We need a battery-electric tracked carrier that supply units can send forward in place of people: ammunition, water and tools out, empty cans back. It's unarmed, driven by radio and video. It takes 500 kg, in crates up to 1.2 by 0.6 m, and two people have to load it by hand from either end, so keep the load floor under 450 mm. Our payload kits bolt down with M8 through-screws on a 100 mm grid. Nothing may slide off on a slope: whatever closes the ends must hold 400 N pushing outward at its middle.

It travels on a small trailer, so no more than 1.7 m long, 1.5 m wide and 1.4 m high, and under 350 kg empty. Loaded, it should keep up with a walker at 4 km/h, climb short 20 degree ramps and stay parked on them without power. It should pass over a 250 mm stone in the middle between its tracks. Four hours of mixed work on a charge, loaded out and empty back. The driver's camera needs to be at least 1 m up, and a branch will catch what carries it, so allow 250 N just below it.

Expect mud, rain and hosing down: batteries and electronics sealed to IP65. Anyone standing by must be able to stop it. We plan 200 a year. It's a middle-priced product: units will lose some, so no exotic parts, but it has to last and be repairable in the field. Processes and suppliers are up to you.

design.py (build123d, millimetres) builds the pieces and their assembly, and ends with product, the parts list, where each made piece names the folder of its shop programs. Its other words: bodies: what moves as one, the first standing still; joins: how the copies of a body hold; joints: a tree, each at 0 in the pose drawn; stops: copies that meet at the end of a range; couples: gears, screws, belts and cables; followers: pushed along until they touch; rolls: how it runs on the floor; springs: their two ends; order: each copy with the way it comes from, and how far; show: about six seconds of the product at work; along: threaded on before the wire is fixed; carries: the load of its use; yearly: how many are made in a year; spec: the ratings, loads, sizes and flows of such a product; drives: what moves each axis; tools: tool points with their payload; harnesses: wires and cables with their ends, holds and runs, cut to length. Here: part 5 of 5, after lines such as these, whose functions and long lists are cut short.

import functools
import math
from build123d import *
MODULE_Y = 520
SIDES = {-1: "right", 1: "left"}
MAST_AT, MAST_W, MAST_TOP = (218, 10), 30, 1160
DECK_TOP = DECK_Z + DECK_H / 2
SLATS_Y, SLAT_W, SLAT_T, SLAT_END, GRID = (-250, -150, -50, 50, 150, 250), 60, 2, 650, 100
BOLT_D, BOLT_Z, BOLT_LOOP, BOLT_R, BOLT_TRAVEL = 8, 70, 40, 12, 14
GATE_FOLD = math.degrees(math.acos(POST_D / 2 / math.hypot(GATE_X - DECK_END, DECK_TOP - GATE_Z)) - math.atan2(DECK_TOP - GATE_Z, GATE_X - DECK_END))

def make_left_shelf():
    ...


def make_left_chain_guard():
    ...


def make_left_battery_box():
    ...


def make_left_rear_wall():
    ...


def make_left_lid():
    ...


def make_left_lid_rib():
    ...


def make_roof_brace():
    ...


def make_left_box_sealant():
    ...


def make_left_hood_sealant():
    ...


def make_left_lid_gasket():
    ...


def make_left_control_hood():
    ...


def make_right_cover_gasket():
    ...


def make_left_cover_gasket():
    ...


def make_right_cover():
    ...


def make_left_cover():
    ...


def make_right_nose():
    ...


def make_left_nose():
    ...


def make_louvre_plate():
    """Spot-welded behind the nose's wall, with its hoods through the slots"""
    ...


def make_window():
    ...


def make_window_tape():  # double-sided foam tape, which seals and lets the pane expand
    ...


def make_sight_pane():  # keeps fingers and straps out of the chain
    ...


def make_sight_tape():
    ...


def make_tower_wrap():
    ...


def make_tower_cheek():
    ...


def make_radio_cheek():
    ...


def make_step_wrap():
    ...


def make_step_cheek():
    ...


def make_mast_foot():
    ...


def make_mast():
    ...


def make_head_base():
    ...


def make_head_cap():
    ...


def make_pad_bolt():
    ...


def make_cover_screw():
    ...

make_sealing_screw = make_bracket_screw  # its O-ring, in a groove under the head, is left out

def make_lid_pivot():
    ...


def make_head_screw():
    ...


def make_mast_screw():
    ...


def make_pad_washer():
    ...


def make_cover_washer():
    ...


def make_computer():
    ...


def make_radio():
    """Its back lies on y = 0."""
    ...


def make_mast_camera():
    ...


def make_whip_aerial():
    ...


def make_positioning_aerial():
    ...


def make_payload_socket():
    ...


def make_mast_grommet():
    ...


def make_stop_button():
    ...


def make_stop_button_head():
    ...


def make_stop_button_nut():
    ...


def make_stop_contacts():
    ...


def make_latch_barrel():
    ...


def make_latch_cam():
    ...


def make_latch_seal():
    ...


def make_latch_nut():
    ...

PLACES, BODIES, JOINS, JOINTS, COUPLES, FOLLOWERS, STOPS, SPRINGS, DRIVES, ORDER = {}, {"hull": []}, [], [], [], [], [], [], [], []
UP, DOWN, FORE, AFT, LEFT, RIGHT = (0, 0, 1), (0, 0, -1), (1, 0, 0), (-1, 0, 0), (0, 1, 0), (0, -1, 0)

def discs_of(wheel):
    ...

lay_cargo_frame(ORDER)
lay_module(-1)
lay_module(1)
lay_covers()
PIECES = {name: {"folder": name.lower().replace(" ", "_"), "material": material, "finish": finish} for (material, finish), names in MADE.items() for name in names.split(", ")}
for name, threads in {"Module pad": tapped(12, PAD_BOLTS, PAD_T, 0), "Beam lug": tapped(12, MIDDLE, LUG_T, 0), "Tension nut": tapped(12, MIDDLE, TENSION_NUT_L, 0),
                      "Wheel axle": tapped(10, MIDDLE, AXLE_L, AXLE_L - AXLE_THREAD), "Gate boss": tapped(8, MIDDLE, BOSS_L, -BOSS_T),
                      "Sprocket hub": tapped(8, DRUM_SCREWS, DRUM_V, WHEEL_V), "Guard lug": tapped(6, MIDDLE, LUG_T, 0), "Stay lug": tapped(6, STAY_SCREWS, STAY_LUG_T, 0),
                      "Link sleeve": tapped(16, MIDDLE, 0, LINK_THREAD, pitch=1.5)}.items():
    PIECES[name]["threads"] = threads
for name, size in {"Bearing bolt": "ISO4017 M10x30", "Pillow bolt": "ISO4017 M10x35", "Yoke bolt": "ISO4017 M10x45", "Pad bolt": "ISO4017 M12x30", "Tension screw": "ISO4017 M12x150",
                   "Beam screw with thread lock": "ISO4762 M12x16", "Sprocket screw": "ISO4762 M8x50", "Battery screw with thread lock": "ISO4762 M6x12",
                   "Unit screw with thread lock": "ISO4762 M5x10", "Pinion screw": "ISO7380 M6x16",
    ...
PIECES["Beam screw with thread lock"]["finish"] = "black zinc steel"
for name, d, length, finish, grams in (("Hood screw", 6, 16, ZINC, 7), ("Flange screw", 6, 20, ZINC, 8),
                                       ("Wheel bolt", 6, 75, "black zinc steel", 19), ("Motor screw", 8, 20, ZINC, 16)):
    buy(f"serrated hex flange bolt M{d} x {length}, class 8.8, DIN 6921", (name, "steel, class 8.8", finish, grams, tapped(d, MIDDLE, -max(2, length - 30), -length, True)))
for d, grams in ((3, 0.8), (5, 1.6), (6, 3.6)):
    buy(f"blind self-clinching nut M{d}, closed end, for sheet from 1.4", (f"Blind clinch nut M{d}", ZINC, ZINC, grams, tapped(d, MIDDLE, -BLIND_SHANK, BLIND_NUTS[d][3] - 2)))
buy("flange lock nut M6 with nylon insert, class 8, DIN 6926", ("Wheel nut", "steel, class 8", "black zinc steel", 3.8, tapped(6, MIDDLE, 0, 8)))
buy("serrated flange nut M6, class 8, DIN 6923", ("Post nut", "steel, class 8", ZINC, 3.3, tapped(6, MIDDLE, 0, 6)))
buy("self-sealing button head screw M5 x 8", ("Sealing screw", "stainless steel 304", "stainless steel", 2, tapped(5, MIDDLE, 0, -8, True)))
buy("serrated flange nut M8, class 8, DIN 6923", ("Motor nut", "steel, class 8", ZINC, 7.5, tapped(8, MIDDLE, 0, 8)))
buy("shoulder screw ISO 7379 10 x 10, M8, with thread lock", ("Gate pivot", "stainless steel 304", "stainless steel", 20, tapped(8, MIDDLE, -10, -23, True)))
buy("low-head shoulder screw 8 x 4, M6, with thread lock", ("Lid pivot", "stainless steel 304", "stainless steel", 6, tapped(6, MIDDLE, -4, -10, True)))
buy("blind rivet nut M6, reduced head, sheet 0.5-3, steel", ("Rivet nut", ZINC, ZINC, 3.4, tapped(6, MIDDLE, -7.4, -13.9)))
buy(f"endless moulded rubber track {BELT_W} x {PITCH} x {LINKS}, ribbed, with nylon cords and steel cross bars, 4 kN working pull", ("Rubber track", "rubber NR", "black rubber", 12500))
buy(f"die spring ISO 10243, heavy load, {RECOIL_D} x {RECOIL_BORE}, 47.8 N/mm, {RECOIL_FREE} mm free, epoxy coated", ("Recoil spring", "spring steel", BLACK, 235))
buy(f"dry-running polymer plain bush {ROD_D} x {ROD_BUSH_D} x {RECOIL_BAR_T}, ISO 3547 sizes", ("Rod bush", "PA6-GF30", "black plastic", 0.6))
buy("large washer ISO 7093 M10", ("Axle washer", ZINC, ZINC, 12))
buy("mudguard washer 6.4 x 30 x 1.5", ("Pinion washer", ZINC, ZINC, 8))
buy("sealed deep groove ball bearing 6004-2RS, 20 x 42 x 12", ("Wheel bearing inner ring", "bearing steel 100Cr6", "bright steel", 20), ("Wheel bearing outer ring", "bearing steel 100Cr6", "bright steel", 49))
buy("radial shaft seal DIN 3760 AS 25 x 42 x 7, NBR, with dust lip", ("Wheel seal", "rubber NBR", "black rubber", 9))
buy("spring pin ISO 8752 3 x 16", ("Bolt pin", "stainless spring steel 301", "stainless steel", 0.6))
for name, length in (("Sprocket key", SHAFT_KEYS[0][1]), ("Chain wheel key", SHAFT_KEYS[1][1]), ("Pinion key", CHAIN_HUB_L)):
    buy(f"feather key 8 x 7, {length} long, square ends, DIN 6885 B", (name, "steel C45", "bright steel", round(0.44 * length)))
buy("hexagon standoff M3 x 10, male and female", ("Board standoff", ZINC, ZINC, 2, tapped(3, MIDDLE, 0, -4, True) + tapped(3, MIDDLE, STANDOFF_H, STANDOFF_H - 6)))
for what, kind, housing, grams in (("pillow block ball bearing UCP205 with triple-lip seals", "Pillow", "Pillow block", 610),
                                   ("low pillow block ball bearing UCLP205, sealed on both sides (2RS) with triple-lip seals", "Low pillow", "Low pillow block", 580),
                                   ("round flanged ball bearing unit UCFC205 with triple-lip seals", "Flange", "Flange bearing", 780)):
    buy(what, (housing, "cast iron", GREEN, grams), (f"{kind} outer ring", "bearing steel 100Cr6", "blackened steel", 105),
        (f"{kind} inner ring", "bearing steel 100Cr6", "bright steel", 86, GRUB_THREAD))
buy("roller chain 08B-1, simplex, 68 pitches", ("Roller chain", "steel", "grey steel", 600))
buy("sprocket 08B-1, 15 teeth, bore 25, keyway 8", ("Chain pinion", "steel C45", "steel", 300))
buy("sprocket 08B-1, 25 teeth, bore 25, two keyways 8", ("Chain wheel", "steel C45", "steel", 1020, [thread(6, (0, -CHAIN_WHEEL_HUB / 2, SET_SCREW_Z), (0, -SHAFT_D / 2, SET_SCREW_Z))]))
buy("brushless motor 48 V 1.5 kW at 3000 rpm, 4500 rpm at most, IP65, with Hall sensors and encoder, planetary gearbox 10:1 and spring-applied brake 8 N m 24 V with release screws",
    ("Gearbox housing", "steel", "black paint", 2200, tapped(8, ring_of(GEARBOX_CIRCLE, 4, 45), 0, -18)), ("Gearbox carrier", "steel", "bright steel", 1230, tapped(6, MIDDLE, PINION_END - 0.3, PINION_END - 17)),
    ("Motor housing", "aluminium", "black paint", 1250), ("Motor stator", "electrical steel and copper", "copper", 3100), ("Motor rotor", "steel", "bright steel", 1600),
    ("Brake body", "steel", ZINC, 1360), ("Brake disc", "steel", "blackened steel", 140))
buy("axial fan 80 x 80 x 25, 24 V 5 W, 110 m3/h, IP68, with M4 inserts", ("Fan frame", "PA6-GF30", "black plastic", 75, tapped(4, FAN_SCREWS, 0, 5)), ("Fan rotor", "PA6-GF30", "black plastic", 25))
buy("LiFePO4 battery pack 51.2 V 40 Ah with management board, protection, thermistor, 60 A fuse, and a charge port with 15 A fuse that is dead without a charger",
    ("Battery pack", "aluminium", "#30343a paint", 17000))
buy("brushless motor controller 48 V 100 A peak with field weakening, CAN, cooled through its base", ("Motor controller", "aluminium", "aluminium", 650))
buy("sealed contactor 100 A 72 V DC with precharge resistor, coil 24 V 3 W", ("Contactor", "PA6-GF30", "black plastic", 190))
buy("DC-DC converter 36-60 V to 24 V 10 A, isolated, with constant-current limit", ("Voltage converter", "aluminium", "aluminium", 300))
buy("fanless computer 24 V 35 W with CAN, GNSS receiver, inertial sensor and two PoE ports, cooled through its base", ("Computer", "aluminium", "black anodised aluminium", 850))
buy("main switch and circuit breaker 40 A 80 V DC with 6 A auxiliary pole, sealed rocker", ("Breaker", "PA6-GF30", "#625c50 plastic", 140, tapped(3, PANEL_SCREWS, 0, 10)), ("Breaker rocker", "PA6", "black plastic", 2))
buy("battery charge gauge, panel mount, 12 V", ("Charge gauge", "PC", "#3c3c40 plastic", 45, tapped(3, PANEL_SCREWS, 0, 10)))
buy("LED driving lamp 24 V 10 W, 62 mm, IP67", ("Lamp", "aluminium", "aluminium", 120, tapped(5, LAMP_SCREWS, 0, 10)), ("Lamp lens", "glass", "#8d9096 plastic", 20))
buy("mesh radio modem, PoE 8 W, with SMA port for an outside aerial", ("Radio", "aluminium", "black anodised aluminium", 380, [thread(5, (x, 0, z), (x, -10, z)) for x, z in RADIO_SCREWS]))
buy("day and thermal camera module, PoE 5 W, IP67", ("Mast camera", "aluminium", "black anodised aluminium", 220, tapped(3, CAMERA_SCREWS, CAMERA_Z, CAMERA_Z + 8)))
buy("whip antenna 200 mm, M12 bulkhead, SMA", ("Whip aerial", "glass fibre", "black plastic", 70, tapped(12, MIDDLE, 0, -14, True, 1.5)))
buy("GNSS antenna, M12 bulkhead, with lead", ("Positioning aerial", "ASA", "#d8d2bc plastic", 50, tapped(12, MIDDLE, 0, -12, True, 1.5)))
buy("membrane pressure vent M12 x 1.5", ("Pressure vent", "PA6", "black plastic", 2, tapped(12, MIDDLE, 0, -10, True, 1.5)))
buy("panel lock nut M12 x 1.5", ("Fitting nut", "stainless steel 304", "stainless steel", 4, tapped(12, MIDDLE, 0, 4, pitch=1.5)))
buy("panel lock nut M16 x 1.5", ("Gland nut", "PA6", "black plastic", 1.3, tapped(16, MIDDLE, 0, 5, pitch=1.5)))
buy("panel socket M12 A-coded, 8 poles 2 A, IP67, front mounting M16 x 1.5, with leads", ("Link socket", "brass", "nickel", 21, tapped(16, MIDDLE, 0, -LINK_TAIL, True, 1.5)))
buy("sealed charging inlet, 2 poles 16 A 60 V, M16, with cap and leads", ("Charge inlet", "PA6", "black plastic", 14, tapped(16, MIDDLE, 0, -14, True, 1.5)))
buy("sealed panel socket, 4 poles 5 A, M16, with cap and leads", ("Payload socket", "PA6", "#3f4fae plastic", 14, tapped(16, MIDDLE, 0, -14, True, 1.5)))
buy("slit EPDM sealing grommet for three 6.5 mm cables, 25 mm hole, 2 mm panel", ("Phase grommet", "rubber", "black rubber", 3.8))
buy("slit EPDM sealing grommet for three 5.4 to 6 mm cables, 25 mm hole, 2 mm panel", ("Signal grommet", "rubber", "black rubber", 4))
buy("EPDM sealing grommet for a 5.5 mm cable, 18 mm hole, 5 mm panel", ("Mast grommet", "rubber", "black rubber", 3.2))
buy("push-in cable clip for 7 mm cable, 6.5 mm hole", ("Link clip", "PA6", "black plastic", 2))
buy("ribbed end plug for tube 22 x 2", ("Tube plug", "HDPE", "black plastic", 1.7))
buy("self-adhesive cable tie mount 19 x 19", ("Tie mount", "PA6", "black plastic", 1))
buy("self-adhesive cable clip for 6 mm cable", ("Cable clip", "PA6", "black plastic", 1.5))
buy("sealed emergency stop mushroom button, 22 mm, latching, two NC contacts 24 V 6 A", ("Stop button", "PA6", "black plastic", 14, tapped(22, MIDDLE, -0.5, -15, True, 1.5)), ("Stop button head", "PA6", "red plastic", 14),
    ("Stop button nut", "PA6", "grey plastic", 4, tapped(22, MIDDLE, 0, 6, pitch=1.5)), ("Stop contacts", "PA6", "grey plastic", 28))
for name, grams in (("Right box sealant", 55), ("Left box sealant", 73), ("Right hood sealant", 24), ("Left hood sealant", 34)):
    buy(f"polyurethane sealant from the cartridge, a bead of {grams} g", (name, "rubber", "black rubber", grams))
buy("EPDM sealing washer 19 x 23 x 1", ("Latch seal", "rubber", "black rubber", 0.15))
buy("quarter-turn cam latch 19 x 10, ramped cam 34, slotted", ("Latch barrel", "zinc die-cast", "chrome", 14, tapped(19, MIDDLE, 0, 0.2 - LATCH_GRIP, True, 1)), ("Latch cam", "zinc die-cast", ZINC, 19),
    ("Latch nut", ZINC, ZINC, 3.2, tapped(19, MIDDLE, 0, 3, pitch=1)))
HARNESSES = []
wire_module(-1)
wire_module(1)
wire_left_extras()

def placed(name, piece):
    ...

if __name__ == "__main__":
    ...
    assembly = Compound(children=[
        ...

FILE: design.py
        *placed("Latch seal", make_latch_seal()),  # Latch seal
        *placed("Latch barrel", make_latch_barrel()),  # Latch barrel
        *placed("Latch nut", make_latch_nut()),  # Latch nut
        *placed("Latch cam", make_latch_cam()),  # Latch cam
        *placed("Lid pivot", make_lid_pivot()),  # Lid pivot
        *placed("Right nose", make_right_nose()),  # Right nose
        *placed("Louvre plate", make_louvre_plate()),  # Louvre plate
        *placed("Window tape", make_window_tape()),  # Window tape
        *placed("Window", make_window()),  # Window
        *placed("Sight tape", make_sight_tape()),  # Sight tape
        *placed("Sight pane", make_sight_pane()),  # Sight pane
        *placed("Pad washer", make_pad_washer()),  # Pad washer
        *placed("Pad bolt", make_pad_bolt()),  # Pad bolt
        *placed("Right cover gasket", make_right_cover_gasket()),  # Right cover gasket
        *placed("Left shelf", make_left_shelf()),  # Left shelf
        *placed("Left chain guard", make_left_chain_guard()),  # Left chain guard
        *placed("Computer", make_computer()),  # Computer
        *placed("Left control hood", make_left_control_hood()),  # Left control hood
        *placed("Payload socket", make_payload_socket()),  # Payload socket
        *placed("Left hood sealant", make_left_hood_sealant()),  # Left hood sealant
        *placed("Left battery box", make_left_battery_box()),  # Left battery box
        *placed("Left rear wall", make_left_rear_wall()),  # Left rear wall
        *placed("Roof brace", make_roof_brace()),  # Roof brace
        *placed("Positioning aerial", make_positioning_aerial()),  # Positioning aerial
        *placed("Stop button", make_stop_button()),  # Stop button
        *placed("Stop button head", make_stop_button_head()),  # Stop button head
        *placed("Stop button nut", make_stop_button_nut()),  # Stop button nut
        *placed("Stop contacts", make_stop_contacts()),  # Stop contacts
        *placed("Left lid gasket", make_left_lid_gasket()),  # Left lid gasket
        *placed("Left box sealant", make_left_box_sealant()),  # Left box sealant
        *placed("Left lid", make_left_lid()),  # Left lid
        *placed("Left lid rib", make_left_lid_rib()),  # Left lid rib
        *placed("Left nose", make_left_nose()),  # Left nose
        *placed("Left cover gasket", make_left_cover_gasket()),  # Left cover gasket
        *placed("Right cover", make_right_cover()),  # Right cover
        *placed("Left cover", make_left_cover()),  # Left cover
        *placed("Tower wrap", make_tower_wrap()),  # Tower wrap
        *placed("Tower cheek", make_tower_cheek()),  # Tower cheek
        *placed("Radio cheek", make_radio_cheek()),  # Radio cheek
        *placed("Step wrap", make_step_wrap()),  # Step wrap
        *placed("Step cheek", make_step_cheek()),  # Step cheek
        *placed("Mast grommet", make_mast_grommet()),  # Mast grommet
        *placed("Radio", make_radio()),  # Radio
        *placed("Sealing screw", make_sealing_screw()),  # Sealing screw
        *placed("Mast foot", make_mast_foot()),  # Mast foot
        *placed("Mast", make_mast()),  # Mast
        *placed("Whip aerial", make_whip_aerial()),  # Whip aerial
        *placed("Head base", make_head_base()),  # Head base
        *placed("Mast screw", make_mast_screw()),  # Mast screw
        *placed("Mast camera", make_mast_camera()),  # Mast camera
        *placed("Head cap", make_head_cap()),  # Head cap
        *placed("Head screw", make_head_screw()),  # Head screw
        *placed("Cover washer", make_cover_washer()),  # Cover washer
        *placed("Cover screw", make_cover_screw()),  # Cover screw
    ])

product = {
    "name": "Tracked carrier robot, unmanned ground vehicle",
    "yearly": 200,
    "pieces": PIECES,
    "bodies": BODIES,
    "joins": JOINS,
    "joints": JOINTS,
    "stops": STOPS,
    "couples": COUPLES,
    "followers": FOLLOWERS,
    "springs": SPRINGS,
    "drives": DRIVES,
    "tools": [{"on": "Deck bearer-4", "at": [0, 0, DECK_TOP], "payload_kg": 500}],
    "carries": [{"on": [f"Deck slat-{k + 1}" for k in range(len(SLATS_Y))], "newtons": 4900}],
    "harnesses": HARNESSES,
    "order": ORDER,
    "rolls": {"along": list(FORE), "wheels": [[f"{name} wheel 1", discs_of(f"{name} wheel 1")[0]] for name in SIDES.values()], "driven_by": "right wheel 1"},
    "show": [{"move": {"right drive": 720, "left drive": 720}, "seconds": 1.8, "steady": True},
             {"move": {"front gate right bolt": BOLT_TRAVEL, "front gate left bolt": BOLT_TRAVEL, "right latch": 90}, "seconds": 0.5},
             {"move": {"front gate": round(GATE_FOLD) - 1, "right lid": 110}, "seconds": 1.2},
             {"move": {"front gate": 0, "right lid": 0}, "seconds": 1},
             {"move": {"front gate right bolt": 0, "front gate left bolt": 0, "right latch": 0}, "seconds": 0.4},
             {"move": {"right drive": 0, "left drive": 0}, "seconds": 1.5, "steady": True}],
    "spec": {"grams": 250000, "size": [1500, 1300, 1230], "volts": 51.2, "watts": 800, "run_hours": 4, "ip": 65, "use": "vehicle, outdoor",
             "loads": [{"on": "Gate top tube-1", "newtons": 400, "way": list(FORE)}, {"on": "Mast-1", "newtons": 250, "way": list(AFT), "at": [MAST_AT[0], MODULE_Y + MAST_AT[1], MAST_TOP]}]},
}
